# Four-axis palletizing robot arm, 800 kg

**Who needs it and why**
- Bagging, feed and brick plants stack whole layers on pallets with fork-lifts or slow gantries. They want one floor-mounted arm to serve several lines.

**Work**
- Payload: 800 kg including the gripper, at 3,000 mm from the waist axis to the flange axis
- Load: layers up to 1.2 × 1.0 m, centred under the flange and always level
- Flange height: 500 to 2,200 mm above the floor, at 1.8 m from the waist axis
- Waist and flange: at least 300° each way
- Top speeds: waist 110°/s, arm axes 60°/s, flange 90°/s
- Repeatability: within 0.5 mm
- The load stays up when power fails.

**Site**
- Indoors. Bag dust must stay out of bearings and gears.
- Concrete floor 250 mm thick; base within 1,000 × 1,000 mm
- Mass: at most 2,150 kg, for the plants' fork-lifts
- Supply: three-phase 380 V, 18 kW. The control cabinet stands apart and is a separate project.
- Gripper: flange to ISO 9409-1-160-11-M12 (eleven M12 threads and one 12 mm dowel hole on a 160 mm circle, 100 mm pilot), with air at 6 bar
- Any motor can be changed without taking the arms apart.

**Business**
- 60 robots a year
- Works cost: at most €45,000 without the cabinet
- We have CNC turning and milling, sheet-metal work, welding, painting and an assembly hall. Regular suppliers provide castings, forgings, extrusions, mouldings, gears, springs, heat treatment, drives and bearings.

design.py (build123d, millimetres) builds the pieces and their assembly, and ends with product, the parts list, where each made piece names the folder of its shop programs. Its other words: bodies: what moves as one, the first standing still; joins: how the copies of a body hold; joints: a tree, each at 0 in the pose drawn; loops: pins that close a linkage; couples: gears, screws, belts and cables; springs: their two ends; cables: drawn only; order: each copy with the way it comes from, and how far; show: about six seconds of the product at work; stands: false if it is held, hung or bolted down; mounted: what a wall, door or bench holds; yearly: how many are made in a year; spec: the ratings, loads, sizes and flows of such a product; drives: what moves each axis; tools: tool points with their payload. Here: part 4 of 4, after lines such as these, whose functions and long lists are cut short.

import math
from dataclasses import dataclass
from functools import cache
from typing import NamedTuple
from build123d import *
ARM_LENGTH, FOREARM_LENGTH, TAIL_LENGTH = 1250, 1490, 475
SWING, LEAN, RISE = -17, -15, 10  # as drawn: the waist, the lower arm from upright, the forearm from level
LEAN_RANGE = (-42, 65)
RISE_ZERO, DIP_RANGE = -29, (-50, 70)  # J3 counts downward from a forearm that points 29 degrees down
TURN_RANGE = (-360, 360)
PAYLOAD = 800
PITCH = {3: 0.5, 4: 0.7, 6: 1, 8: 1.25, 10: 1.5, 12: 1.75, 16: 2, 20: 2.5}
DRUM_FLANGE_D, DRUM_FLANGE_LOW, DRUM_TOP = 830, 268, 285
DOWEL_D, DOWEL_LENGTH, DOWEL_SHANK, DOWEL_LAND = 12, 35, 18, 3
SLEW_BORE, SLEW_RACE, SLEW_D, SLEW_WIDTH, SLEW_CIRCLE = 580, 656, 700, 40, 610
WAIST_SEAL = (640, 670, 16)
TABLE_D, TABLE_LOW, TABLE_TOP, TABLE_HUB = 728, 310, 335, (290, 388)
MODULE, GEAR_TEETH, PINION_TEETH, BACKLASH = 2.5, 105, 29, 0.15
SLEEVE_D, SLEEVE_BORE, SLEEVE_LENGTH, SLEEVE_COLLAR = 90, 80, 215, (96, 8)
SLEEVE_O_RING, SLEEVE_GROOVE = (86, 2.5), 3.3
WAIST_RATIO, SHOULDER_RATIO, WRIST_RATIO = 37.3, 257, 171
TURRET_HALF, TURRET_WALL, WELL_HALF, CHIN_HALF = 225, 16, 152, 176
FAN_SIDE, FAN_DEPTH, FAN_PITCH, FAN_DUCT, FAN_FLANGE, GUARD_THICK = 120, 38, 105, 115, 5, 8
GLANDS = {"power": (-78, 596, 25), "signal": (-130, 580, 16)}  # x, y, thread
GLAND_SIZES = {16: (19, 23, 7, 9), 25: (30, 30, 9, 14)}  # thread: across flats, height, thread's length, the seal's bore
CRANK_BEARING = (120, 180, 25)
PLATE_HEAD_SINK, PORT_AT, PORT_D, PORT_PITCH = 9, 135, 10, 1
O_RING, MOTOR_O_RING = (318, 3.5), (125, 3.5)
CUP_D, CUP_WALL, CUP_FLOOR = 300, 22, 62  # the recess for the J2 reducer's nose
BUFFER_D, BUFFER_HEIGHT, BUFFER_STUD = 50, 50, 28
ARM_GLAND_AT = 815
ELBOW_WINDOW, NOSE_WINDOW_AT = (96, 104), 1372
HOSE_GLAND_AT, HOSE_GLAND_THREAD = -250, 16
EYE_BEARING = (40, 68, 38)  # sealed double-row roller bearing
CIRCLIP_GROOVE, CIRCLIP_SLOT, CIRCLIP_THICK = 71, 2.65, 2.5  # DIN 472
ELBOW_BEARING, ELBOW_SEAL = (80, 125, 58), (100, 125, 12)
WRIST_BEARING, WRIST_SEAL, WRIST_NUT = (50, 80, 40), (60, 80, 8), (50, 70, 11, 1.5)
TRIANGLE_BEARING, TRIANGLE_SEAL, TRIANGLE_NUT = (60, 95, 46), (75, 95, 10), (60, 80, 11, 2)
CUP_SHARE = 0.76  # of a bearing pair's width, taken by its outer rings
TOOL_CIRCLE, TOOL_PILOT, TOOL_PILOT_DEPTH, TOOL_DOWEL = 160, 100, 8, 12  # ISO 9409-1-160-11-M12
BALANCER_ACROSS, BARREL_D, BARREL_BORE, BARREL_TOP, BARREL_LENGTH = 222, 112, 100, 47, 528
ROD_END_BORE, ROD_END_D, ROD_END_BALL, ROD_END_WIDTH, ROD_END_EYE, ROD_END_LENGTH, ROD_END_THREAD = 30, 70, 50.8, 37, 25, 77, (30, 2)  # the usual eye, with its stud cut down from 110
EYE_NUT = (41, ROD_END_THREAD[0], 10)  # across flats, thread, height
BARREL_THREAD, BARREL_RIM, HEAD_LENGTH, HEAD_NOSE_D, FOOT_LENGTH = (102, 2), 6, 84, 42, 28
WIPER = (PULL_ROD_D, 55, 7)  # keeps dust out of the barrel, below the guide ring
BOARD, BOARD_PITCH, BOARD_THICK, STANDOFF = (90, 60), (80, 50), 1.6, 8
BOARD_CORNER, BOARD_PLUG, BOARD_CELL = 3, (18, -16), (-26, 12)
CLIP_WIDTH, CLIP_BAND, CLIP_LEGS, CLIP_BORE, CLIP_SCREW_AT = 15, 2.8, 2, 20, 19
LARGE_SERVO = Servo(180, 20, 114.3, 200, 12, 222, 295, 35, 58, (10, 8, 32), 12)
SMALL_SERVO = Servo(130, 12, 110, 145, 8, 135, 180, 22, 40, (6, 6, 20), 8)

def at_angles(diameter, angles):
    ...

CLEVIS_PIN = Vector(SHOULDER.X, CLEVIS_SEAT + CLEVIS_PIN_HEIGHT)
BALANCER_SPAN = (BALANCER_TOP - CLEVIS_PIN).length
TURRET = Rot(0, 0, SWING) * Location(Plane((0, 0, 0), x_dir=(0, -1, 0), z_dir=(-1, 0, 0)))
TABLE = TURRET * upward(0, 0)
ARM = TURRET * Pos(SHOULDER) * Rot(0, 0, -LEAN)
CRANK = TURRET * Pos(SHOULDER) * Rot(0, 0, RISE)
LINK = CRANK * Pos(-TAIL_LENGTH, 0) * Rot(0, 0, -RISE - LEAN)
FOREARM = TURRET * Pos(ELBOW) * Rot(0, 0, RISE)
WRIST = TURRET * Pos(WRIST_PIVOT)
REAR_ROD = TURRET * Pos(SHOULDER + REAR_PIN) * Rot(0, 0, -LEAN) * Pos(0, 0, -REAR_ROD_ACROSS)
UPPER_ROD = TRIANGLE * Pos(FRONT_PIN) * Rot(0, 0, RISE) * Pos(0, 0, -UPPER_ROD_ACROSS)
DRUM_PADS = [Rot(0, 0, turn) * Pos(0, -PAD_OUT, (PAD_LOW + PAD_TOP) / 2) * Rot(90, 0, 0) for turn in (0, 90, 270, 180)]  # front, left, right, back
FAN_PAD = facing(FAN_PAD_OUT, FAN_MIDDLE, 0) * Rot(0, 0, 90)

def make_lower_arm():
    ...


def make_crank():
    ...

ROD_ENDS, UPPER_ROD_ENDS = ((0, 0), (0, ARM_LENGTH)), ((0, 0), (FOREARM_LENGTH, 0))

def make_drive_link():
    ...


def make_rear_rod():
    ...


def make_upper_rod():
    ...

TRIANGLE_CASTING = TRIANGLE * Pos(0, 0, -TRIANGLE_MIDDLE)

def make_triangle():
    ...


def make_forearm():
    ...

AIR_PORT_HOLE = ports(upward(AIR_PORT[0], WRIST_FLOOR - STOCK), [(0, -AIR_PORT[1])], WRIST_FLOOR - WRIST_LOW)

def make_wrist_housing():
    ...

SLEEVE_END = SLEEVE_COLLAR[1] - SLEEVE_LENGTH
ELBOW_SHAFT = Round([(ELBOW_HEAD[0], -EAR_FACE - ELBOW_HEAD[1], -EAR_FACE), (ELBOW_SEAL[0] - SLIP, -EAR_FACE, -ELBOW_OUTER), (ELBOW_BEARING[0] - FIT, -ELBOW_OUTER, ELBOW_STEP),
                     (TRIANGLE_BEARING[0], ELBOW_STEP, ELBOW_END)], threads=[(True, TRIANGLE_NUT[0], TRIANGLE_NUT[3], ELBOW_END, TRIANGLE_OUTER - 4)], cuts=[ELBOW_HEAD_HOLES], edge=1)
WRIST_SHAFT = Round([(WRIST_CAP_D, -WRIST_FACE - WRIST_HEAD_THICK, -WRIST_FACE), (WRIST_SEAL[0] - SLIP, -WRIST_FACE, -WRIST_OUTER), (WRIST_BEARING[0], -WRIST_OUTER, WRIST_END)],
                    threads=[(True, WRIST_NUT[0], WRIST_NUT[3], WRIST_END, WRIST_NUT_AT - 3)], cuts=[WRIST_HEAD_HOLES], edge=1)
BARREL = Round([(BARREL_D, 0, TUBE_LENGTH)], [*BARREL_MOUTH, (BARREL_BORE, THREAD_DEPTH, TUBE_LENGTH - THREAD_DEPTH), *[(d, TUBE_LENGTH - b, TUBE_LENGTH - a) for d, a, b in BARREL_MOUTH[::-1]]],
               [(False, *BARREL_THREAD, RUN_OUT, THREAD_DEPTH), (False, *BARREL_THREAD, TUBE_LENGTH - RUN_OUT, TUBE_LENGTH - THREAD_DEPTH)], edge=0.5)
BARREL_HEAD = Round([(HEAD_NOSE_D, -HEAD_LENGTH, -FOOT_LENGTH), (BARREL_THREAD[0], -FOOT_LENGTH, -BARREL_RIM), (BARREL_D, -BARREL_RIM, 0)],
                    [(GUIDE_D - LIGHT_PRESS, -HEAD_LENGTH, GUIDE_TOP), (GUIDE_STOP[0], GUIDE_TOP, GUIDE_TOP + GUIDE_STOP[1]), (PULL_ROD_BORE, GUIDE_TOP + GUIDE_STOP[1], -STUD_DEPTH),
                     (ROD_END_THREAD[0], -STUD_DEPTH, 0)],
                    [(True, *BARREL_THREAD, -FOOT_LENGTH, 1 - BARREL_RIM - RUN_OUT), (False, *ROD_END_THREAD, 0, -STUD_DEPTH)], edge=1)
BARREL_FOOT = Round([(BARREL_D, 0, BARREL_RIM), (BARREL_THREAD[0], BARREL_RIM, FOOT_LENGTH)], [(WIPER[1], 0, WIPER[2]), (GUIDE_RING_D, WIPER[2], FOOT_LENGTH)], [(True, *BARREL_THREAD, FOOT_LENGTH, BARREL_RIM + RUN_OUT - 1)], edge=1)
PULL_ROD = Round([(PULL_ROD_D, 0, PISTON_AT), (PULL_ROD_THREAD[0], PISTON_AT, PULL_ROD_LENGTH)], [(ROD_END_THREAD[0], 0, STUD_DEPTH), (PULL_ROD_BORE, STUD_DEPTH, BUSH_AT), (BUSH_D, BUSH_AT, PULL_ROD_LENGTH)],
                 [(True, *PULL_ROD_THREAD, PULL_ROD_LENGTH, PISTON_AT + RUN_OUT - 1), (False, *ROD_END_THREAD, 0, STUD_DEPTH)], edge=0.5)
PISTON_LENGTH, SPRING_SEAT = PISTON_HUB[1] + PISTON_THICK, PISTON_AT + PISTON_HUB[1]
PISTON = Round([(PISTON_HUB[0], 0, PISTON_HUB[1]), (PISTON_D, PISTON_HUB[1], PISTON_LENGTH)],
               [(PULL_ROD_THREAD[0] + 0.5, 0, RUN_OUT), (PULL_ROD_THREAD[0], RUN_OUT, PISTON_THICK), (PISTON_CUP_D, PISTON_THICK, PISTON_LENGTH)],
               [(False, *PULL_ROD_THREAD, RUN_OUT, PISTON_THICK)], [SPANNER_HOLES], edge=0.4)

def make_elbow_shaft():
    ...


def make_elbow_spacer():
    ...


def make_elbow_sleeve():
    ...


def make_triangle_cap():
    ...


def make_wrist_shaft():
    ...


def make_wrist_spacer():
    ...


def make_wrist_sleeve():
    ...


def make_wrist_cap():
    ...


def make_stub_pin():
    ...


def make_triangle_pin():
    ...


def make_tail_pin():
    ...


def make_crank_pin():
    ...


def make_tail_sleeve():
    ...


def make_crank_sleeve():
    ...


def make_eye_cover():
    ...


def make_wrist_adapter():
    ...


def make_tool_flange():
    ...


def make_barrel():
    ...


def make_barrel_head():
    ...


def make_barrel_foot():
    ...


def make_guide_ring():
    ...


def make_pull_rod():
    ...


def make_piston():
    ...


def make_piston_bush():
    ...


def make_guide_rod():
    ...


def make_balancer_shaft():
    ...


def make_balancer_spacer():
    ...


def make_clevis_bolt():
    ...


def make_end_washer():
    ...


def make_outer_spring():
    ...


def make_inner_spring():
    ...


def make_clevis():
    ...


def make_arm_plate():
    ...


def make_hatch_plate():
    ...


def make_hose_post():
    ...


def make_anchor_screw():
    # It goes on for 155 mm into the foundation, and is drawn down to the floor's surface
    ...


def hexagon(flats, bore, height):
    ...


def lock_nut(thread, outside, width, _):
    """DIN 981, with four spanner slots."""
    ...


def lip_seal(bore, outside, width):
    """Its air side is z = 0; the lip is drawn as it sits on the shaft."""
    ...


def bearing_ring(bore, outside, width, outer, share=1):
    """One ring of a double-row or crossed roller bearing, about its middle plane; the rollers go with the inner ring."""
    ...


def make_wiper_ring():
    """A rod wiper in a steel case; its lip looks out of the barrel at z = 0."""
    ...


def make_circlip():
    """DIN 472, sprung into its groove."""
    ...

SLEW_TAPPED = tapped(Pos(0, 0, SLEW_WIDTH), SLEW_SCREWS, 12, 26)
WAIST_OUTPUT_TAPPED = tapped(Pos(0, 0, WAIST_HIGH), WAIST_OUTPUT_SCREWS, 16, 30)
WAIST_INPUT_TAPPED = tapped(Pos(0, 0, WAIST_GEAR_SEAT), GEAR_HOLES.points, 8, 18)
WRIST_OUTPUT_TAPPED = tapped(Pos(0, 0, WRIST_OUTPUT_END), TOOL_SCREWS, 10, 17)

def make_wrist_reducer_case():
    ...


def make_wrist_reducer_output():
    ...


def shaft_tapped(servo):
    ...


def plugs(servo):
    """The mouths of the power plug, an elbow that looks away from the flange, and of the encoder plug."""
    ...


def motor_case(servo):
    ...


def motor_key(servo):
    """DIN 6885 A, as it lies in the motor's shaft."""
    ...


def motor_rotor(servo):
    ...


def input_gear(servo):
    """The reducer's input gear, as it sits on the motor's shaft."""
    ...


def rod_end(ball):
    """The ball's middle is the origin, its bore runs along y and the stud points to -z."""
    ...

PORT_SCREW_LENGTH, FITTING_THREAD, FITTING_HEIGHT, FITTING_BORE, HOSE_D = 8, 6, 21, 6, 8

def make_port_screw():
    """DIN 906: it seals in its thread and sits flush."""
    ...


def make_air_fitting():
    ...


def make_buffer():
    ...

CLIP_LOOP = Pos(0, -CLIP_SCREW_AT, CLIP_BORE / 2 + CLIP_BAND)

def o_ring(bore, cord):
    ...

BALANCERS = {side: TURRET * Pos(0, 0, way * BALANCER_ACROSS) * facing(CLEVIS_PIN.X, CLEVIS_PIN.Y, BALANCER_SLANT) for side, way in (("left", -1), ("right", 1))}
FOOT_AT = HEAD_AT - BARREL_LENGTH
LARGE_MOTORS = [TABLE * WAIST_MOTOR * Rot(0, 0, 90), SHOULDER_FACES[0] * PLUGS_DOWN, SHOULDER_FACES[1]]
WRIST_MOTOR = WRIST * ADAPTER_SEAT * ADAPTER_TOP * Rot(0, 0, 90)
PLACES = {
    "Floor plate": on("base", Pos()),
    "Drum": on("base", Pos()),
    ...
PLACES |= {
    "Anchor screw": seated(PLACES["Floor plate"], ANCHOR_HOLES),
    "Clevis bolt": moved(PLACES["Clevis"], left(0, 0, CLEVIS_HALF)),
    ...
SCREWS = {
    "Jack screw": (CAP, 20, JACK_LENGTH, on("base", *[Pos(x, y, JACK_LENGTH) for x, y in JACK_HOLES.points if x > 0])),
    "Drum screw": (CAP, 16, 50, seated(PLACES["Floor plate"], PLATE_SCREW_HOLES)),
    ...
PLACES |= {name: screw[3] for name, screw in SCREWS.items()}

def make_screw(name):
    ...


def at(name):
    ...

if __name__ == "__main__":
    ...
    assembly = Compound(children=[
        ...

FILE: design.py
        *[place * motor_case(LARGE_SERVO) for place in at("Large motor")],  # Large motor
        *[place * motor_rotor(LARGE_SERVO) for place in at("Large rotor")],  # Large rotor
        *[place * make_lower_arm() for place in at("Lower arm")],  # Lower arm
        *[place * make_arm_plate() for place in at("Arm plate")],  # Arm plate
        *[place * make_hatch_plate() for place in at("Hatch plate")],  # Hatch plate
        *[place * make_buffer() for place in at("Buffer")],  # Buffer
        *[place * make_crank() for place in at("Crank")],  # Crank
        *[place * bearing_ring(*CRANK_BEARING, True) for place in at("Crank bearing outer")],  # Crank bearing outer
        *[place * bearing_ring(*CRANK_BEARING, False) for place in at("Crank bearing inner")],  # Crank bearing inner
        *[place * make_drive_link() for place in at("Drive link")],  # Drive link
        *[place * make_crank_pin() for place in at("Crank pin")],  # Crank pin
        *[place * make_crank_sleeve() for place in at("Crank sleeve")],  # Crank sleeve
        *[place * make_forearm() for place in at("Forearm")],  # Forearm
        *[place * make_tail_pin() for place in at("Tail pin")],  # Tail pin
        *[place * make_tail_sleeve() for place in at("Tail sleeve")],  # Tail sleeve
        *[place * make_elbow_shaft() for place in at("Elbow shaft")],  # Elbow shaft
        *[place * make_elbow_spacer() for place in at("Elbow spacer")],  # Elbow spacer
        *[place * make_elbow_sleeve() for place in at("Elbow sleeve")],  # Elbow sleeve
        *[place * lock_nut(*TRIANGLE_NUT) for place in at("Elbow nut")],  # Elbow nut
        *[place * bearing_ring(*ELBOW_BEARING, True, CUP_SHARE) for place in at("Elbow bearing cups")],  # Elbow bearing cups
        *[place * bearing_ring(*ELBOW_BEARING, False, CUP_SHARE) for place in at("Elbow bearing cones")],  # Elbow bearing cones

        *[place * lip_seal(*ELBOW_SEAL) for place in at("Elbow seal")],  # Elbow seal
        *[place * make_triangle() for place in at("Triangle")],  # Triangle
        *[place * bearing_ring(*TRIANGLE_BEARING, True, CUP_SHARE) for place in at("Triangle bearing cups")],  # Triangle bearing cups
        *[place * bearing_ring(*TRIANGLE_BEARING, False, CUP_SHARE) for place in at("Triangle bearing cones")],  # Triangle bearing cones
        *[place * lip_seal(*TRIANGLE_SEAL) for place in at("Triangle seal")],  # Triangle seal
        *[place * make_triangle_cap() for place in at("Triangle cap")],  # Triangle cap
        *[place * make_triangle_pin() for place in at("Triangle pin")],  # Triangle pin
        *[place * make_stub_pin() for place in at("Stub pin")],  # Stub pin
        *[place * make_rear_rod() for place in at("Rear rod")],  # Rear rod
        *[place * make_upper_rod() for place in at("Upper rod")],  # Upper rod
        *[place * make_eye_cover() for place in at("Eye cover")],  # Eye cover
        *[place * bearing_ring(*EYE_BEARING, True) for place in at("Eye bearing outer")],  # Eye bearing outer
        *[place * bearing_ring(*EYE_BEARING, False) for place in at("Eye bearing inner")],  # Eye bearing inner
        *[place * make_circlip() for place in at("Circlip")],  # Circlip
        *[place * make_wrist_housing() for place in at("Wrist housing")],  # Wrist housing
        *[place * make_wrist_shaft() for place in at("Wrist shaft")],  # Wrist shaft
        *[place * make_wrist_spacer() for place in at("Wrist spacer")],  # Wrist spacer
        *[place * make_wrist_sleeve() for place in at("Wrist sleeve")],  # Wrist sleeve
        *[place * lock_nut(*WRIST_NUT) for place in at("Wrist nut")],  # Wrist nut
        *[place * make_wrist_cap() for place in at("Wrist cap")],  # Wrist cap
        *[place * bearing_ring(*WRIST_BEARING, True, CUP_SHARE) for place in at("Wrist bearing cups")],  # Wrist bearing cups
        *[place * bearing_ring(*WRIST_BEARING, False, CUP_SHARE) for place in at("Wrist bearing cones")],  # Wrist bearing cones
        *[place * lip_seal(*WRIST_SEAL) for place in at("Wrist seal")],  # Wrist seal
        *[place * make_hose_post() for place in at("Hose post")],  # Hose post
        *[place * make_air_fitting() for place in at("Air fitting")],  # Air fitting
        *[place * make_wrist_adapter() for place in at("Wrist adapter")],  # Wrist adapter
        *[place * motor_case(SMALL_SERVO) for place in at("Wrist motor")],  # Wrist motor
        *[place * motor_rotor(SMALL_SERVO) for place in at("Wrist rotor")],  # Wrist rotor
        *[place * make_wrist_reducer_case() for place in at("Wrist reducer case")],  # Wrist reducer case
        *[place * make_wrist_reducer_output() for place in at("Wrist reducer output")],  # Wrist reducer output
        *[place * make_tool_flange() for place in at("Tool flange")],  # Tool flange
        *[place * make_clevis() for place in at("Clevis")],  # Clevis
        *[place * make_balancer_shaft() for place in at("Balancer shaft")],  # Balancer shaft
        *[place * make_balancer_spacer() for place in at("Balancer spacer")],  # Balancer spacer
        *[place * make_barrel() for place in at("Barrel")],  # Barrel
        *[place * make_barrel_head() for place in at("Barrel head")],  # Barrel head
        *[place * make_barrel_foot() for place in at("Barrel foot")],  # Barrel foot
        *[place * make_guide_ring() for place in at("Guide ring")],  # Guide ring
        *[place * make_wiper_ring() for place in at("Wiper ring")],  # Wiper ring
        *[place * make_guide_rod() for place in at("Guide rod")],  # Guide rod
        *[place * make_outer_spring() for place in at("Outer spring")],  # Outer spring
        *[place * make_inner_spring() for place in at("Inner spring")],  # Inner spring
        *[place * make_pull_rod() for place in at("Pull rod")],  # Pull rod
        *[place * make_piston() for place in at("Piston")],  # Piston
        *[place * make_piston_bush() for place in at("Piston bush")],  # Piston bush
        *[place * rod_end(False) for place in at("Upper eye")],  # Upper eye
        *[place * hexagon(*EYE_NUT) for place in at("Eye nut")],  # Eye nut
        *[place * rod_end(True) for place in at("Upper ball")],  # Upper ball
        *[place * rod_end(False) for place in at("Lower eye")],  # Lower eye
        *[place * rod_end(True) for place in at("Lower ball")],  # Lower ball
        *[place * make_anchor_screw() for place in at("Anchor screw")],  # Anchor screw
        *[place * make_clevis_bolt() for place in at("Clevis bolt")],  # Clevis bolt
        *[place * o_ring(*O_RING) for place in at("O-ring")],  # O-ring
        *[place * o_ring(*MOTOR_O_RING) for place in at("Motor O-ring")],  # Motor O-ring
        *[place * make_port_screw() for place in at("Port screw")],  # Port screw
        *[place * motor_key(LARGE_SERVO) for place in at("Large key")],  # Large key
        *[place * motor_key(SMALL_SERVO) for place in at("Wrist key")],  # Wrist key
        *[place * input_gear(LARGE_SERVO) for place in at("Shoulder input gear")],  # Shoulder input gear
        *[place * input_gear(SMALL_SERVO) for place in at("Wrist input gear")],  # Wrist input gear
        *[place * hexagon(7, 4, 3.2) for place in at("Fan nut")],  # Fan nut
        *[place * hexagon(7, 4, 3.2) for place in at("Socket nut")],  # Socket nut
        *[place * make_end_washer() for place in at("End washer")],  # End washer
        *[place * make_screw("Jack screw") for place in at("Jack screw")],  # Jack screw
        *[place * make_screw("Drum screw") for place in at("Drum screw")],  # Drum screw
        *[place * make_screw("Earth screw") for place in at("Earth screw")],  # Earth screw
        *[place * make_screw("Waist case screw") for place in at("Waist case screw")],  # Waist case screw
        *[place * make_screw("Ring screw") for place in at("Ring screw")],  # Ring screw
        *[place * make_screw("Gear screw") for place in at("Gear screw")],  # Gear screw
        *[place * make_screw("Slewing screw") for place in at("Slewing screw")],  # Slewing screw
        *[place * make_screw("Waist output screw") for place in at("Waist output screw")],  # Waist output screw
        *[place * make_screw("Foot screw") for place in at("Foot screw")],  # Foot screw
        *[place * make_screw("Large motor screw") for place in at("Large motor screw")],  # Large motor screw
        *[place * make_screw("Shoulder case screw") for place in at("Shoulder case screw")],  # Shoulder case screw
        *[place * make_screw("Shoulder output screw") for place in at("Shoulder output screw")],  # Shoulder output screw
        *[place * make_screw("Shoulder gear screw") for place in at("Shoulder gear screw")],  # Shoulder gear screw
        *[place * make_screw("Elbow screw") for place in at("Elbow screw")],  # Elbow screw
        *[place * make_screw("Pin screw, thread lock") for place in at("Pin screw, thread lock")],  # Pin screw, thread lock
        *[place * make_screw("Stub screw") for place in at("Stub screw")],  # Stub screw
        *[place * make_screw("Washer screw") for place in at("Washer screw")],  # Washer screw
        *[place * make_screw("Cap screw, thread lock") for place in at("Cap screw, thread lock")],  # Cap screw, thread lock
        *[place * make_screw("Wrist pivot screw") for place in at("Wrist pivot screw")],  # Wrist pivot screw
        *[place * make_screw("Wrist case screw") for place in at("Wrist case screw")],  # Wrist case screw
        *[place * make_screw("Adapter screw") for place in at("Adapter screw")],  # Adapter screw
        *[place * make_screw("Wrist motor screw") for place in at("Wrist motor screw")],  # Wrist motor screw
        *[place * make_screw("Wrist gear screw") for place in at("Wrist gear screw")],  # Wrist gear screw
        *[place * make_screw("Tool flange screw") for place in at("Tool flange screw")],  # Tool flange screw
        *[place * make_screw("Post screw") for place in at("Post screw")],  # Post screw
        *[place * make_screw("Clevis screw") for place in at("Clevis screw")],  # Clevis screw
        *[place * make_screw("Clevis bolt screw") for place in at("Clevis bolt screw")],  # Clevis bolt screw
        *[place * make_screw("Large cover screw, thread lock") for place in at("Large cover screw, thread lock")],  # Large cover screw, thread lock
        *[place * make_screw("Small cover screw, thread lock") for place in at("Small cover screw, thread lock")],  # Small cover screw, thread lock
        *[place * make_screw("Clip screw") for place in at("Clip screw")],  # Clip screw
        *[place * make_screw("Fan screw") for place in at("Fan screw")],  # Fan screw
        *[place * make_screw("Socket screw") for place in at("Socket screw")],  # Socket screw
        *[place * make_screw("Board screw") for place in at("Board screw")],  # Board screw
    ])


# The product

def spot(frame, x=0, y=0, z=0):
    return [round(c, 4) for c in (frame * Pos(x, y, z)).position]


def heading(frame, x=0, y=0, z=1):
    return [round(c, 6) for c in ((frame * Pos(x, y, z)).position - frame.position).normalized()]


def copies(name, *numbers):
    return [f"{name}-{k}" for k in numbers or range(1, len(PLACES[name]) + 1)]


ORANGE, BLACK, BRIGHT = "#e8601c paint", "blackened steel", "steel"
IRON, MILD, S355, C45 = "ductile iron", "mild steel S235", "structural steel S355", "steel C45"
ALLOY, GEAR_STEEL, BRONZE = "alloy steel 42CrMo4", "case-hardening steel 16MnCr5", "phosphor bronze"
MADE = [
    (IRON, ORANGE, ["Drum", "Turntable", "Turret", "Lower arm", "Crank", "Drive link", "Forearm", "Triangle", "Rear rod", "Upper rod", "Wrist housing", "Clevis"]),
    (MILD, ORANGE, ["Floor plate", "Motor plate", "Pad cover", "Battery cover", "Connector plate", "Fan plate", "Side plate", "Arm plate", "Hatch plate", "Hose post",
                    "Barrel", "Triangle cap", "Wrist cap", "Eye cover"]),
    (S355, ORANGE, ["Flange ring"]),
    (MILD, BLACK, ["Cable sleeve"]),
    ("steel DC01", BRIGHT, ["Waist shim"]),
    (C45, ORANGE, ["Barrel head", "Barrel foot"]),
    (C45, BLACK, ["Elbow spacer", "Elbow sleeve", "Wrist spacer", "Wrist sleeve", "Tail sleeve", "Crank sleeve", "End washer", "Balancer spacer", "Piston", "Wrist adapter"]),
    (C45, "chrome", ["Pull rod"]),
    (C45, BRIGHT, ["Tool flange"]),
    (ALLOY, ORANGE, ["Elbow shaft", "Wrist shaft", "Stub pin", "Triangle pin", "Clevis bolt"]),
    (ALLOY, BLACK, ["Tail pin", "Crank pin", "Balancer shaft"]),
    (GEAR_STEEL, BRIGHT, ["Centre gear", "Waist pinion"]),
    (BRONZE, "bronze", ["Guide ring", "Piston bush"]),
    ("hardened shaft steel", BRIGHT, ["Guide rod"]),
    ("spring steel", BLACK, ["Outer spring", "Inner spring"]),
    ("FR4", "green plastic", ["Battery board"]),
]
PIECES = {name: {"folder": name.lower().replace(" ", "_"), "material": material, "finish": finish} for material, finish, names in MADE for name in names}
for name, piece in (("Barrel", BARREL), ("Barrel head", BARREL_HEAD), ("Barrel foot", BARREL_FOOT), ("Pull rod", PULL_ROD), ("Piston", PISTON), ("Elbow shaft", ELBOW_SHAFT), ("Wrist shaft", WRIST_SHAFT)):
    PIECES[name]["threads"] = piece.listed()
PIECES |= {name: {"bought": f"{standard} M{d}x{length}", "finish": BLACK} for name, (standard, d, length, _) in SCREWS.items()}


def bought(name, material="steel", finish=BRIGHT, **more):
    return {"bought": name, "material": material, "finish": finish, **more}


def thread(male, d, pitch, start, end):
    return [{"male": male, "d": d, "pitch": pitch, "from": (0, 0, start), "to": (0, 0, end)}]


def sized(sizes):
    return " x ".join(f"{size:g}" for size in sizes)


WAIST_RATING, SHOULDER_RATING, WRIST_RATING, REDUCER_PEAK, EFFICIENCY = 4900, 7000, 780, 2.5, 0.8
LARGE_TORQUE, SMALL_TORQUE = (35, 102), (6, 18)  # rated and peak, N m
WAIST_REDUCER = f"hollow cycloidal reducer, size 500, {WAIST_RATIO}:1, {WAIST_RATING} N m, sealed and greased"
SHOULDER_REDUCER = f"cycloidal reducer, size 700, {SHOULDER_RATIO}:1, {SHOULDER_RATING} N m, sealed and greased, with input gear"
WRIST_REDUCER = f"cycloidal reducer, size 80, {WRIST_RATIO}:1, {WRIST_RATING} N m, sealed and greased, with input gear"
LARGE_MOTOR = f"AC servo motor 5.5 kW, 380 V, {LARGE_TORQUE[0]} N m at 1500 rpm, 3000 rpm at most, with 24 V brake of 72 N m, thermal protector, shaft seal and absolute encoder"
SMALL_MOTOR = f"AC servo motor 1.8 kW, 380 V, {SMALL_TORQUE[0]} N m, 3000 rpm, with 24 V brake, thermal protector, shaft seal and absolute encoder"
FAN = f"axial fan {sized((FAN_SIDE, FAN_SIDE, FAN_DEPTH))}, 380 V AC, 21 W, 160 m3/h, impedance protected"
SLEWING_RING = f"crossed roller slewing bearing {sized((SLEW_BORE, SLEW_D, SLEW_WIDTH))}, inner ring tapped"
ROD_END = "spherical rod eye, bore 30, with lip seals and short stud M30 x 2, 88 kN"
DARK = "#1b1b1d paint"
PIECES |= {
    "Waist reducer case": bought(WAIST_REDUCER, finish=BLACK, grams=41000),
    "Waist reducer output": bought(WAIST_REDUCER, grams=106000, threads=WAIST_OUTPUT_TAPPED.threads()),
    "Waist reducer input": bought(WAIST_REDUCER, grams=7000, threads=WAIST_INPUT_TAPPED.threads()),
    "Shoulder reducer case": bought(SHOULDER_REDUCER, finish=BLACK, grams=28000),
    "Shoulder reducer output": bought(SHOULDER_REDUCER, finish=ORANGE, grams=62000),
    "Shoulder input gear": bought(SHOULDER_REDUCER, grams=900),
    "Wrist reducer case": bought(WRIST_REDUCER, finish=BLACK, grams=4500),
    "Wrist reducer output": bought(WRIST_REDUCER, grams=6000, threads=WRIST_OUTPUT_TAPPED.threads()),
    "Wrist input gear": bought(WRIST_REDUCER, grams=220),
    "Large motor": bought(LARGE_MOTOR, finish=DARK, grams=22000),
    "Large rotor": bought(LARGE_MOTOR, grams=8000, threads=shaft_tapped(LARGE_SERVO).threads()),
    "Wrist motor": bought(SMALL_MOTOR, finish=DARK, grams=6800),
    "Wrist rotor": bought(SMALL_MOTOR, grams=2200, threads=shaft_tapped(SMALL_SERVO).threads()),
    "Large key": bought(f"feather key {sized(LARGE_SERVO.key)}, round ends, C45"),
    "Wrist key": bought(f"feather key {sized(SMALL_SERVO.key)}, round ends, C45"),
    "Slewing outer ring": bought(SLEWING_RING),
    "Slewing inner ring": bought(SLEWING_RING, threads=SLEW_TAPPED.threads()),
    **{f"Crank bearing {part}": bought(f"crossed roller bearing {sized(CRANK_BEARING)}, sealed") for part in ("outer", "inner")},
    **{f"Eye bearing {part}": bought(f"double-row cylindrical roller bearing SL04 5008 PP, {sized(EYE_BEARING)}, sealed") for part in ("outer", "inner")},
    **{f"{pivot} bearing {part}": bought(f"matched pair of taper roller bearings, {sized(sizes)}")
       for pivot, sizes in (("Elbow", ELBOW_BEARING), ("Triangle", TRIANGLE_BEARING), ("Wrist", WRIST_BEARING)) for part in ("cups", "cones")},
    **{f"{pivot} seal": bought(f"rotary shaft seal {sized(sizes)}, type A, nbr", "rubber", "black rubber")
       for pivot, sizes in (("Waist", WAIST_SEAL), ("Elbow", ELBOW_SEAL), ("Triangle", TRIANGLE_SEAL), ("Wrist", WRIST_SEAL))},
    **{name: bought(f"slotted shaft nut DIN 981 M{d} x {pitch}, coated with thread lock", threads=thread(False, d, pitch, 0, width)) for name, (d, _, width, pitch) in (("Elbow nut", TRIANGLE_NUT), ("Wrist nut", WRIST_NUT))},
    "Wiper ring": bought(f"rod wiper {sized(WIPER)}, steel case, nbr", "rubber", "black rubber"),
    "Circlip": bought(f"bore circlip DIN 472 {EYE_BEARING[1]} x {CIRCLIP_THICK}, groove {CIRCLIP_GROOVE} x {CIRCLIP_SLOT}", "spring steel", BLACK),
    **{f"{end} eye": bought(ROD_END, finish=finish, threads=thread(True, *ROD_END_THREAD, -ROD_END_LENGTH, -ROD_END_D / 2)) for end, finish in (("Upper", BRIGHT), ("Lower", ORANGE))},
    "Eye nut": bought(f"thin jam nut M30 x 2, {EYE_NUT[0]} across flats", finish=BLACK, threads=thread(False, *ROD_END_THREAD, 0, EYE_NUT[2])),
    **{f"{end} ball": bought(ROD_END) for end in ("Upper", "Lower")},
    "Anchor screw": bought("anchor bolt M20 x 200, class 10.9, cap head", finish=BLACK),
    "Dowel": {"bought": f"ISO2338 {DOWEL_D}x{DOWEL_LENGTH}"},
    "Diamond pin": bought(f"diamond locating pin {DOWEL_D} x {DOWEL_LENGTH}, hardened and ground, press-fit shank"),
    **{name: {"bought": f"ORING {bore}x{cord}"} for name, (bore, cord) in (("O-ring", O_RING), ("Motor O-ring", MOTOR_O_RING), ("Sleeve O-ring", SLEEVE_O_RING))},
    **{name: {"bought": "ISO4032 M4"} for name in ("Fan nut", "Socket nut")},
    "Port screw": bought("taper screw plug DIN906 M10x1, steel, hexagon socket 5", finish=BLACK, threads=thread(True, PORT_D, PORT_PITCH, 0, -PORT_SCREW_LENGTH)),
    "Air fitting": bought(f"push-in pneumatic fitting M10 x 1, {HOSE_D} mm tube, straight, 10 bar", "brass", "nickel", threads=thread(True, PORT_D, PORT_PITCH, 0, -FITTING_THREAD)),
    "Buffer": bought(f"rubber stop buffer {BUFFER_D} x {BUFFER_HEIGHT} M10, one stud", "rubber", "black rubber", threads=thread(True, 10, PITCH[10], 0, -BUFFER_STUD)),
    "Fan frame": bought(FAN, "aluminium A380", DARK, grams=420),
    "Fan rotor": bought(FAN, "PBT-GF30", "black plastic", grams=130),
    "Fan guard": bought(f"fan finger guard {FAN_SIDE}", "ABS", "black plastic"),
    "Socket": bought("heavy-duty bulkhead connector, size 16 B, keyed modular insert, 400 V 40 A, IP65", "aluminium A380", "grey paint", grams=320),
    "Power gland": bought("cable gland M25 x 1.5, cable 9 to 17 mm, IP68", "PA6", "black plastic", threads=thread(True, 25, 1.5, 0, -GLAND_SIZES[25][2])),
    "Small gland": bought("cable gland M16 x 1.5, cable 4.5 to 10 mm, IP68", "PA6", "black plastic", threads=thread(True, 16, 1.5, 0, -GLAND_SIZES[16][2])),
    "Cable clip": bought(f"rubber-lined cable clip DIN 3016-1, {CLIP_BORE} x {CLIP_WIDTH}, for M6"),
    "Standoff": bought(f"brass pillar M3 x {STANDOFF}, tapped through", "brass", "brass", threads=thread(False, 3, PITCH[3], 0, STANDOFF)),
    "Earth terminal": bought("tinned ring lug M6 for 6 mm2", "copper", "tin"),
    "Earth washer": bought("serrated lock washer DIN 6798 A, for M6", "spring steel"),
}

BODIES = {"base": []}
for name, places in PLACES.items():
    for copy, (body, _) in zip(copies(name), places):
        BODIES.setdefault(body, []).append(copy)

UP, FORWARD, LEFT, RIGHT = [0, 0, 1], heading(TURRET, 1, 0, 0), heading(TURRET, 0, 0, -1), heading(TURRET)
SHOULDER_RANGE = [limit - LEAN for limit in LEAN_RANGE]
CRANK_RANGE = [limit + RISE - RISE_ZERO for limit in DIP_RANGE]


def hinge(name, carrier, body, frame, axis, **more):
    return {"name": name, "type": "hinge", "on": carrier, "moves": body, "at": spot(frame), "axis": axis, **more}


# J2 and J3 each have their whole range, but the controller also keeps lean plus rise between -50 and 65 degrees, so that the drive parallelogram
# never folds flat. A range can't depend on another joint, so "after" names one pose in which nothing meets
JOINTS = [
    hinge("J1", "base", "turret", Pos(0, 0, DRUM_TOP), UP, range=[limit - SWING for limit in TURN_RANGE]),
    hinge("J2", "turret", "lower arm", ARM, LEFT, range=SHOULDER_RANGE, after={"J3": RISE}),
    hinge("J3", "turret", "crank", CRANK, LEFT, range=CRANK_RANGE, after={"J2": 49 - LEAN}),
    hinge("elbow", "lower arm", "forearm", FOREARM, LEFT),
    hinge("wrist pivot", "forearm", "wrist", WRIST, LEFT),
    hinge("J4", "wrist", "flange", at("Tool flange")[0], UP, range=list(TURN_RANGE)),
    hinge("link pivot", "crank", "link", LINK, LEFT),
    hinge("triangle pivot", "lower arm", "triangle", TRIANGLE_CASTING, LEFT),
    hinge("rear rod pivot", "turret", "rear rod", REAR_ROD, LEFT),
    hinge("upper rod pivot", "triangle", "upper rod", UPPER_ROD, LEFT),
    hinge("waist gear", "turret", "waist gear", at("Centre gear")[0], UP),
    hinge("waist rotor", "turret", "waist rotor", LARGE_MOTORS[0], UP),
    hinge("shoulder rotor", "turret", "shoulder rotor", LARGE_MOTORS[1], LEFT),
    hinge("crank rotor", "turret", "crank rotor", LARGE_MOTORS[2], LEFT),
    hinge("flange rotor", "wrist", "flange rotor", WRIST_MOTOR, UP),
    hinge("fan", "turret", "fan", TURRET * FAN_PAD, FORWARD),
]
LOOPS = [
    {"between": ["link", "forearm"], "at": spot(LINK, 0, ARM_LENGTH), "axis": LEFT},
    {"between": ["rear rod", "triangle"], "at": spot(REAR_ROD, 0, ARM_LENGTH), "axis": LEFT},
    {"between": ["upper rod", "wrist"], "at": spot(UPPER_ROD, FOREARM_LENGTH), "axis": LEFT},
]
SPRINGS = []
for k, (side, frame) in enumerate(BALANCERS.items(), 1):
    JOINTS.append(hinge(f"{side} balancer pivot", "lower arm", f"{side} barrel", frame * Pos(0, 0, BALANCER_SPAN), LEFT))
    JOINTS.append({"name": f"{side} balancer stroke", "type": "slide", "on": f"{side} barrel", "moves": f"{side} pull rod", "at": spot(frame, z=FOOT_AT), "axis": heading(frame, z=-1)})
    LOOPS.append({"between": [f"{side} pull rod", "turret"], "at": spot(frame), "axis": LEFT})
    SPRINGS += [{"copy": f"{name}-{k}", "from": [f"{side} barrel", spot(frame, z=FOOT_AT + FOOT_LENGTH)], "to": [f"{side} pull rod", spot(frame, z=BARREL_TOP + SPRING_SEAT)]}
                for name in ("Outer spring", "Inner spring")]

WAIST_TURNS = WAIST_RATIO - 1  # the centre gear as the turret sees it, since the motor rides on the reducer's output
COUPLES = [
    {"follows": "waist gear", "drive": "J1", "ratio": WAIST_TURNS, "between": ["Waist reducer input-1", "Waist reducer output-1"], "unit": True},
    {"follows": "waist rotor", "drive": "waist gear", "ratio": -GEAR_TEETH / PINION_TEETH, "between": ["Waist pinion-1", "Centre gear-1"]},
    {"follows": "shoulder rotor", "drive": "J2", "ratio": SHOULDER_RATIO, "between": ["Shoulder input gear-1", "Shoulder reducer output-1"], "unit": True},
    {"follows": "crank rotor", "drive": "J3", "ratio": SHOULDER_RATIO, "between": ["Shoulder input gear-2", "Shoulder reducer output-2"], "unit": True},
    {"follows": "flange rotor", "drive": "J4", "ratio": WRIST_RATIO, "between": ["Wrist input gear-1", "Wrist reducer output-1"], "unit": True},
]


def drive(joint, size, k, torques, ratio, rating, speed):
    """What the motor gives through its gearing, or what the reducer bears, whichever is less."""
    rated, peak = (round(min(torque * ratio * EFFICIENCY, most), -1) for torque, most in zip(torques, (rating, REDUCER_PEAK * rating)))
    return {"joint": joint, "by": [f"{size} motor-{k}", f"{size} rotor-{k}"], "rated": rated, "peak": peak, "speed": speed, "brake": True}


DRIVES = [
    drive("J1", "Large", 1, LARGE_TORQUE, WAIST_TURNS * GEAR_TEETH / PINION_TEETH, WAIST_RATING, 133),
    drive("J2", "Large", 2, LARGE_TORQUE, SHOULDER_RATIO, SHOULDER_RATING, 70),
    drive("J3", "Large", 3, LARGE_TORQUE, SHOULDER_RATIO, SHOULDER_RATING, 70),
    drive("J4", "Wrist", 1, SMALL_TORQUE, WRIST_RATIO, WRIST_RATING, 104),
]


def fitted(name, *holders):
    return [[copy, holder, "press"] for copy, holder in zip(copies(name), holders)]


JOINS = [
    *fitted("Dowel", "Floor plate-1", "Turntable-1"),
    *fitted("Diamond pin", "Floor plate-1", "Turntable-1"),
    *fitted("Cable sleeve", "Turntable-1"),
    *fitted("Waist seal", "Flange ring-1"),
    *fitted("Elbow seal", "Forearm-1", "Forearm-1"),
    *fitted("Wrist seal", "Forearm-1", "Forearm-1"),
    *fitted("Triangle seal", "Triangle-1"),
    *fitted("Elbow bearing cups", "Forearm-1", "Forearm-1"),
    *fitted("Wrist bearing cups", "Forearm-1", "Forearm-1"),
    *fitted("Guide ring", *copies("Barrel foot")),
    *fitted("Wiper ring", *copies("Barrel foot")),
    *fitted("Guide rod", *copies("Barrel head")),
    *fitted("Piston bush", *copies("Pull rod")),
    *[[clip, rod, "snap"] for clip, rod in zip(copies("Circlip"), [rod for rod in ("Drive link-1", "Rear rod-1", "Upper rod-1") for _ in ROD_ENDS])],
]


# Order of assembly

def put(name, *numbers, travel=100, way=1, together=()):
    """Brings copies in along their own z axes; those that come the same way share a step."""
    steps = {}
    for k in numbers or range(1, len(PLACES[name]) + 1):
        steps.setdefault(tuple(heading(at(name)[k - 1], z=way)), []).extend(f"{each}-{k}" for each in (name, *together))
    return [{"put": names, "from": list(direction), "travel": travel} for direction, names in steps.items()]


def slip_in(name, lift, outward):
    """Brings each copy in from the side, toward the middle of the frame that is given for it, and then along its own axis."""
    steps = []
    for copy, place, middle in zip(copies(name), at(name), outward):
        axis, away = Vector(heading(place)), place.position - middle.position
        steps.append({"put": [copy], "path": [list(axis * lift), list((away - axis * away.dot(axis)).normalized() * 300)]})
    return steps


def bring(copy, direction, travel):
    return [{"put": [copy], "from": direction, "travel": travel}]


def group(name, first, *steps):
    return [{"group": name, "steps": [{"put": first}, *[step for some in steps for step in some]]}]


def span(first, count):
    return range(first, first + count)


def washer(k, travel=60):
    return put("End washer", k, travel=travel) + put("Washer screw", k, travel=travel)


def motor_group(name, k, *gear):
    return group(name, [f"Large motor-{k}", f"Large rotor-{k}"], bring(f"Large key-{k}", heading(at("Large key")[k - 1], 1, 0, 0), 120), *gear)


def rod_group(name, first):
    return group(name, copies(name), *[put("Eye bearing outer", k, way=-1, together=["Eye bearing inner"]) + put("Circlip", k) for k in span(first, 2)])


def balancer_group(k):
    # A fixture draws the rod out against the springs while the head is screwed on and until both eyes are pinned, with the arm at dead centre,
    # 6 degrees back. The balancer is drawn at its fitted length
    up, down = (heading(at("Barrel")[k - 1], z=way) for way in (1, -1))
    return [
        *group(f"foot {k}", [f"Barrel foot-{k}"], put("Guide ring", k), put("Wiper ring", k, way=-1)),
        *group(f"upper eye {k}", [f"Upper eye-{k}", f"Upper ball-{k}"], put("Eye nut", k, way=-1)),
        *group(f"lower eye {k}", [f"Lower eye-{k}", f"Lower ball-{k}"], put("Eye nut", k + 2, way=-1)),
        *group(f"head {k}", [f"Barrel head-{k}"], put("Guide rod", k, way=-1), bring(f"@upper eye {k}", up, 100)),
        *group(f"balancer {k}", [f"Pull rod-{k}"], put("Piston bush", k), put("Piston", k), put("Inner spring", k, way=-1, travel=500), put("Outer spring", k, way=-1, travel=500),
               bring(f"@foot {k}", down, 100), put("Barrel", k, travel=550), bring(f"@head {k}", up, 500),
               bring(f"@lower eye {k}", down, 100)),
    ]


ORDER = [
    *group("drum", ["Drum-1"], put("Port screw", *span(6, 6), travel=160)),
    *group("foot", ["Floor plate-1"], put("Dowel", 1, together=["Diamond pin"]), put("Earth terminal"), put("Earth washer"), put("Earth screw"), bring("@drum", UP, 300), put("Drum screw")),
    {"put": ["@foot"]},
    *put("Jack screw"), *put("Anchor screw", travel=120),
    *put("Slewing outer ring", together=["Slewing inner ring"]), *put("Flange ring"), *put("Ring screw"), *put("Waist seal", way=-1),
    # The reducer is clocked true to the slewing ring before its screws are tightened, and the shim is picked to the step between their faces.
    *put("Waist reducer case", travel=250, together=["Waist reducer output", "Waist reducer input"]), *put("Waist case screw", travel=150),
    *put("Centre gear"), *put("Gear screw"), *put("Waist shim"),
    # The turntable's two pins and its sleeve are pressed in on the bench, where an anvil backs them.
    *group("table", ["Turntable-1"], put("Dowel", 2, together=["Diamond pin"]), put("Cable sleeve", travel=250), put("Sleeve O-ring", way=-1, travel=30)),
    *bring("@table", UP, 250), *put("Slewing screw"), *put("Waist output screw", travel=120), *put("Port screw", 1), *put("Cable clip", 1, 2), *put("Clip screw", 1, 2),
    *bring("Turret-1", UP, 400), *put("Side plate"), *put("Large cover screw, thread lock", *span(17, 8)), *slip_in("Foot screw", 50, [TABLE] * 10),
    # With the crank turned up, the waist motor comes out the same way from the finished robot.
    *motor_group("waist motor", 1, put("Waist pinion", way=-1), washer(1)),
    {"put": ["@waist motor"], "path": [[0, 0, 110], [-400 * c for c in FORWARD]]}, *put("Large motor screw", *span(1, 4), travel=350),
    *group("arm", ["Lower arm-1"], put("Cable clip", 3, travel=200), put("Clip screw", 3, travel=200), put("Crank bearing outer", together=["Crank bearing inner"], travel=120), put("Crank", travel=300),
           put("Buffer"), put("Small gland", 3)),
    *bring("@arm", UP, 550),
    *[step for k in (1, 2) for step in (
        *put("Shoulder reducer case", k, travel=200, together=["Shoulder reducer output"]), *put("Shoulder output screw", *span(12 * k - 11, 12), travel=200),
        *put("O-ring", k), *put("Motor plate", k), *put("Shoulder case screw", *span(16 * k - 15, 16)), *put("Port screw", 2 * k, 2 * k + 1), *put("Motor O-ring", k),
        *motor_group(f"shoulder motor {k}", k + 1, put("Shoulder input gear", k, way=-1), put("Shoulder gear screw", k)),
        *bring(f"@shoulder motor {k}", (LEFT, RIGHT)[k - 1], 150), *put("Large motor screw", *span(4 * k + 1, 4), travel=350))],
    *group("forearm", ["Forearm-1"], put("Elbow spacer", travel=200), put("Wrist spacer", travel=200),
           *[put(f"{pivot} bearing cups", together=[f"{pivot} bearing cones"]) + put(f"{pivot} seal", way=-1) for pivot in ("Elbow", "Wrist")], put("Small gland", 4),
           put("Cable clip", 4, 5, travel=200), put("Clip screw", 4, 5, travel=200)),
    *bring("@forearm", heading(ARM, 0, 1, 0), 300), *put("Elbow shaft", way=-1, travel=450), *put("Elbow screw"), *put("Elbow sleeve", travel=160),
    *rod_group("Drive link", 1), *bring("@Drive link", heading(CRANK, -1, 0, 0), 200),
    *put("Crank pin", travel=200), *put("Tail pin", travel=300), *put("Pin screw, thread lock", *span(1, 12)), *put("Crank sleeve"), *put("Tail sleeve", travel=150), *washer(2), *washer(3),
    *group("flange motor", ["Wrist motor-1", "Wrist rotor-1"], bring("Wrist key-1", heading(WRIST_MOTOR, 1, 0, 0), 100), put("Wrist input gear", way=-1), put("Wrist gear screw")),
    *group("wrist", ["Wrist housing-1"], put("Wrist reducer case", together=["Wrist reducer output"]), put("Wrist case screw"), put("Tool flange", way=-1), put("Tool flange screw"),
           put("Wrist adapter", travel=420), put("Adapter screw", travel=420), bring("@flange motor", UP, 450), put("Wrist motor screw", travel=420),
           put("Stub pin", 2), put("Stub screw", *span(7, 6)), put("Hose post"), put("Post screw"), put("Air fitting", travel=420), put("Cable clip", 6, travel=15), put("Clip screw", 6, travel=15)),
    *bring("@wrist", FORWARD, 250), *put("Wrist shaft", way=-1, travel=350), *put("Wrist pivot screw", *span(1, 6)), *put("Wrist sleeve"), *put("Wrist nut"), *put("Wrist cap"),
    *put("Wrist pivot screw", *span(7, 6)),
    *rod_group("Upper rod", 5), *bring("@Upper rod", LEFT, 150), *washer(5), *put("Eye cover"), *put("Cap screw, thread lock", *span(7, 6)),
    *group("triangle", ["Triangle-1"], put("Triangle seal", way=-1), put("Triangle bearing cups", together=["Triangle bearing cones"], travel=120), put("Triangle pin", travel=150),
           put("Pin screw, thread lock", *span(13, 12))),
    *bring("@triangle", LEFT, 150), *put("Elbow nut"), *put("Triangle cap"), *put("Cap screw, thread lock", *span(1, 6)), *washer(6),
    *put("Stub pin", 1), *put("Stub screw", *span(1, 6)), *rod_group("Rear rod", 3), *bring("@Rear rod", LEFT, 100), *washer(4), *washer(7),
    *bring("Clevis-1", LEFT, 150), *bring("Clevis-2", RIGHT, 150), *slip_in("Clevis screw", 120, [TURRET * Pos(CLEVIS_PIN)] * 8),
    *[step for k in (1, 2) for step in (
        *balancer_group(k), *bring(f"@balancer {k}", heading(at("Barrel")[k - 1], -1, 0, 0), 300),
        *put("Clevis bolt", k), *put("Clevis bolt screw", 2 * k - 1, 2 * k), *bring(f"Balancer spacer-{k}", FORWARD, 100))],
    *put("Balancer shaft", way=-1, travel=520), *washer(8), *washer(9),
    *put("Power gland"), *put("Small gland", 1, 2),
    *group("fan", ["Fan plate-1"], put("Fan frame", way=-1, together=["Fan rotor"]), put("Fan guard"), put("Fan screw"), slip_in("Fan nut", 10, [TURRET * FAN_PAD] * 8)), *bring("@fan", FORWARD, 100),
    *group("battery", ["Battery cover-1"], put("Standoff", way=-1), put("Board screw", *span(1, 4)), put("Battery board"), put("Board screw", *span(5, 4))),
    *bring("@battery", heading(DRUM_PADS[2]), 100),
    *group("sockets", ["Connector plate-1"], put("Socket"), put("Socket screw"), put("Socket nut")), *bring("@sockets", heading(DRUM_PADS[3]), 100),
    *put("Pad cover"), *put("Large cover screw, thread lock", *span(1, 16)), *put("Arm plate"), *put("Hatch plate", travel=40),
    *put("Small cover screw, thread lock", travel=40),
]


# Harness

def run(body, frame, *points):
    """Points (x, y, z, and the cable's heading there) in a frame of the body that carries them."""
    return [[body, spot(frame, *point[:3]), heading(frame, *point[3:])] for point in points]


def in_clip(k, lie, way=1):
    """Through a P-clip; lie is the cable's place in its loop, aside and up."""
    body, place = PLACES["Cable clip"][k - 1]
    return run(body, place * CLIP_LOOP, (0, *lie, way, 0, 0))


def from_socket(socket, angle):
    """From a socket, once round the base in a slack coil that takes up the waist's two turns, and up through the sleeve at that angle round its axis."""
    x, y = at_angles(SLEEVE_BORE - 28, [angle])[0]
    low, across, level = spot(TABLE, x, y), 1.5 * spot(TABLE, x, y)[0], 72 - x / 2
    coil = [(0.7 * across - 130, 205 - 0.7 * across, level + 8, -1, -0.8, -0.1), (across - 230, 0, level, 0, -1, 0), (0, across - 220, level, 1, 0, 0), (215 - across, 0, level, 0, 1, 0),
            (100, 185 - across, level, -1, 0, 0), (across, low[1] + 70, level, 0, -1, 0)]
    return [*run("base", at("Socket")[socket], (-across, 0, -20, 0, 0, -1)), *run("base", Pos(), *coil, (low[0], low[1], TABLE_TOP + SLEEVE_END + 8, 0, 0, 1)),
            *run("turret", TABLE, (x, y, TABLE_TOP + SLEEVE_COLLAR[1], 0, 0, 1))]


def into_plug(body, motor, servo, signal):
    return run(body, motor, (*plugs(servo)[signal], *((0, 1, 0) if signal else (0, 0, -1))))


def to_shoulder_motor(k, signal):
    """Through a clip on the turntable and a gland in the turret's side, then in a loop under the motor."""
    way, lift, (x, height, thread) = (1, -1)[k], 6.2 if signal else -3.2, GLANDS["signal" if signal else "power"]

    def sided(*points):
        return run("turret", TABLE, *[(x, way * y, z, a, way * b, c) for x, y, z, a, b, c in points])

    loop = [(10, 380, 620, 1, 0.9, 0.4), (165, 510, 700, 0.6, 0.5, 1)] if signal else [(30, 350, 690, 0.7, 1, 0.6), (105, 475, 738, 0.2, 1, 0.1), (153, 528, 740, 1, 0, 0)]
    return [*sided((25 + lift, 70, 415 + 2 * lift, 0.5, 1, 0), (15, 136, 376 + lift, -0.8, 0.4, -0.5)), *in_clip(k + 1, (0, lift), way),
            *sided((-150 + lift, 136, 440, 0, -0.2, 1), (x - 10, 125, height - 70, 0.3, 0, 1), (x, TURRET_HALF - TURRET_WALL - 8, height, 0, 1, 0), (x, TURRET_HALF + thread + 12, height, 0, 1, 0), *loop),
            *into_plug("turret", LARGE_MOTORS[k + 1], LARGE_SERVO, signal)]


def up_the_arm(across, lie):
    """Into the slot under the lower arm's hub, round its front and up to the clip."""
    hub = [(x, y, -across, -y, x, 0) for x, y in at_angles(CUP_D + 92, (290, 335, 20))]
    return [*run("turret", TABLE, (-10, across - 8, 470, 0, 0.1, 1)), *run("lower arm", ARM, *hub, (92, 250, -across + 10, -0.3, 1, 0.1)), *in_clip(3, lie)]


def along_forearm(across, lie):
    """Through the clips over both hatches, and out of the nose."""
    return [*in_clip(4, lie), *in_clip(5, lie), *run("forearm", FOREARM, (NOSE_WINDOW_AT - 110, 62, across, 1, -0.1, 0), (NOSE_WINDOW_AT, 88, across, 0.7, 1, 0))]


def over_elbow(across, lie):
    # A slack bow in each arm's box pays out as the elbow opens
    return [*run("lower arm", ARM, (100, 825, across + 108, 0, 1, 0), (24, 1040, across, 0, 1, 0), (30, 1100, across, 0.3, 1, 0)),
            *run("forearm", FOREARM, (124, -30, across, 0.5, 1, 0), (215, 110, across - 70, 1, 0.4, 0)),
            *along_forearm(across, lie), *run("wrist", WRIST, (40, 100 + across, across - 70, 1, 0, -0.5)), *in_clip(6, lie)]


def cable(d, finish, *stretches):
    return {"d": d, "finish": finish, "through": [point for stretch in stretches for point in stretch]}


POWER, SIGNAL, PALE = 0, 1, "#d9d6cc plastic"
POWER_LIE, SIGNAL_LIE, HOSE_LIE = (0, -4.5), (-4, 4), (4, 3.5)

# Supply rails, all from the controller's cabinet, which holds their fuses, through the two sockets in the base:
# - 3 x 380 V from four servo drives, 40 A peak each for J1 to J3 (4 x 4 mm2, 13 mm) and 15 A peak for J4 (4 x 1.5 mm2, 10 mm), by the power socket.
# - 24 V, 5 A: each drive's brake output feeds its motor's brake (1.2 A) by a pair in the same cable.
# - 380 V between two phases, each fused at 1 A: the fan (0.06 A), by its own three-core lead from the power socket.
# - 5 V, 1 A: each drive's encoder input feeds and reads its motor's encoder and thermistor by a screened 7 mm cable, by the signal socket.
# - 3.6 V, 0.2 mA: the battery board keeps the encoders' turn counts; its lead joins the encoder cables at the signal socket.
# - Earth: from the power socket to the screw on the floor plate, and by a core of each cable to its motor and to the fan's frame.
# - Air, 6 bar, from a valve in the cabinet: by the signal socket's air contact and an 8 mm hose to the gripper's port under the wrist.
# The stop buttons and the fence switch act on the cabinet's safety relay, which takes the drives' torque off and lets the brakes close.
CABLES = [
    cable(13, "black rubber", from_socket(POWER, 0), run("turret", TABLE, (60, 0, 490, 0.1, 0, 1), (16, 0, 588, -1, 0, 0)), into_plug("turret", LARGE_MOTORS[0], LARGE_SERVO, POWER)),
    cable(7, PALE, from_socket(SIGNAL, 180), run("turret", TABLE, (-30, -48, 470, 0, -0.2, 1), (-36, -40, 572, -0.2, 0.5, 1)), into_plug("turret", LARGE_MOTORS[0], LARGE_SERVO, SIGNAL)),
    *[cable(13, "black rubber", from_socket(POWER, angle), to_shoulder_motor(k, POWER)) for k, angle in enumerate((36, 324))],
    *[cable(7, PALE, from_socket(SIGNAL, angle), to_shoulder_motor(k, SIGNAL)) for k, angle in enumerate((72, 288))],
    cable(10, PALE, from_socket(POWER, 108), up_the_arm(77, POWER_LIE), over_elbow(0, POWER_LIE),
          run("wrist", WRIST, (205, 205, -80, 1, 0.3, 0.9), (268, 170, -12, 0.4, -1, 0.6)), into_plug("wrist", WRIST_MOTOR, SMALL_SERVO, POWER)),
    cable(7, PALE, from_socket(SIGNAL, 144), up_the_arm(87, SIGNAL_LIE), over_elbow(-14, SIGNAL_LIE),
          run("wrist", WRIST, (260, 185, -80, 1, 0.1, 0.2), (345, 150, -25, 0, -1, 0.4)), into_plug("wrist", WRIST_MOTOR, SMALL_SERVO, SIGNAL)),
    cable(HOSE_D, PALE, from_socket(SIGNAL, 216), up_the_arm(96, HOSE_LIE),
          run("lower arm", ARM, (60, 760, 0, 0, 1, 0), (8, ARM_GLAND_AT, 0, -1, 0, 0), (-45, ARM_GLAND_AT, 0, -1, 0, 0)),
          run("lower arm", ARM, (-82, 775, 0, 0, -1, 0), (-105, 715, -35, -0.6, 0, -1), (-130, 770, -75, 0, 1, 0)),  # a slack loop, which pays out as the tail rises
          run("forearm", FOREARM, (HOSE_GLAND_AT, -55, 0, 0, 1, 0), (HOSE_GLAND_AT, 0, 0, 0, 1, 0), (-130, 112, 14, 1, 0.1, 0), (90, 118, 14, 1, 0, 0)), along_forearm(14, HOSE_LIE),
          run("wrist", WRIST, (90, 110, 82, 1, 0.3, 0.1), (260, 170, 80, 1, 0.1, 0), (345, 100, 70, 0, -1, 0)), run("wrist", at("Air fitting")[0], (0, 0, FITTING_HEIGHT, 0, 0, -1))),
    cable(5, "black rubber", from_socket(POWER, 252), run("turret", TABLE, (-2, -75, 400, 0.2, -1, 0), (-8, -140, 365, -0.8, -0.6, -0.5)), in_clip(2, (-7, 1.5), -1),
          run("turret", TABLE, (-105, -172, 356, 0, -1, 0), (-60, -195, 365, 1, 0, 0.1), (110, -150, 410, 1, 0.3, 0.6), (200, -125, 480, 1, 0, 0.2)),
          run("turret", TURRET * FAN_PAD, (FAN_SIDE / 2, 0, -FAN_DEPTH / 2, -1, 0, 0))),
    cable(5, "black rubber", run("base", at("Battery board")[0], (*BOARD_PLUG, BOARD_THICK + 7, 0, 0, 1)), run("base", Pos(), (-262, 110, 110, 0.3, 1, 0), (-130, 270, 140, 1, 0.6, 0)),
          run("base", at("Socket")[SIGNAL], (36, 8, -20, 0, 0, 1))),
    cable(5, "#b7c926 plastic", run("base", at("Socket")[POWER], (-38, -8, -20, 0, 0, -1)), run("base", Pos(), (75, 285, 88, 1, -1, -0.2), (140, 235, 58, 1, 0.3, -0.3)),
          run("base", at("Earth terminal")[0], (28, 0, 3.4, -1, 0, 0))),
]

product = {
    "name": "Four-axis palletizing robot, 800 kg",
    "yearly": 60,
    "pieces": PIECES,
    "bodies": BODIES,
    "joins": JOINS,
    "joints": JOINTS,
    "loops": LOOPS,
    "couples": COUPLES,
    "springs": SPRINGS,
    "drives": DRIVES,
    "tools": [{"on": "Tool flange-1", "at": spot(at("Tool flange")[0]), "payload_kg": PAYLOAD}],
    "cables": CABLES,
    "order": ORDER,
    "show": [
        {"move": {"J2": 30, "J3": 65}, "seconds": 1.5},
        {"move": {"J2": 5, "J3": 15}, "seconds": 1.2},
        {"move": {"J1": 95, "J4": -90}, "seconds": 1.6},
        {"move": {"J2": 72, "J3": 42}, "seconds": 1.6},
        {"move": {"J2": 30, "J3": 5}, "seconds": 1},
        {"move": {"J1": 0, "J2": 0, "J3": 0, "J4": 0}, "seconds": 1.6},
    ],
    "stands": False,
    "mounted": ["Floor plate-1", *copies("Anchor screw")],
    "spec": {"grams": 2150000, "volts": 380, "watts": 18000, "mates": [["Tool flange-1", f"PCD {TOOL_CIRCLE}"]],
             "flows": [{"of": "air", "bar": 6, "in": spot(at("Air fitting")[0], z=FITTING_HEIGHT / 2), "out": spot(at("Air fitting")[0], z=-AIR_PORT_HOLE.depth / 2), "bore": FITTING_BORE - 1}]},
}
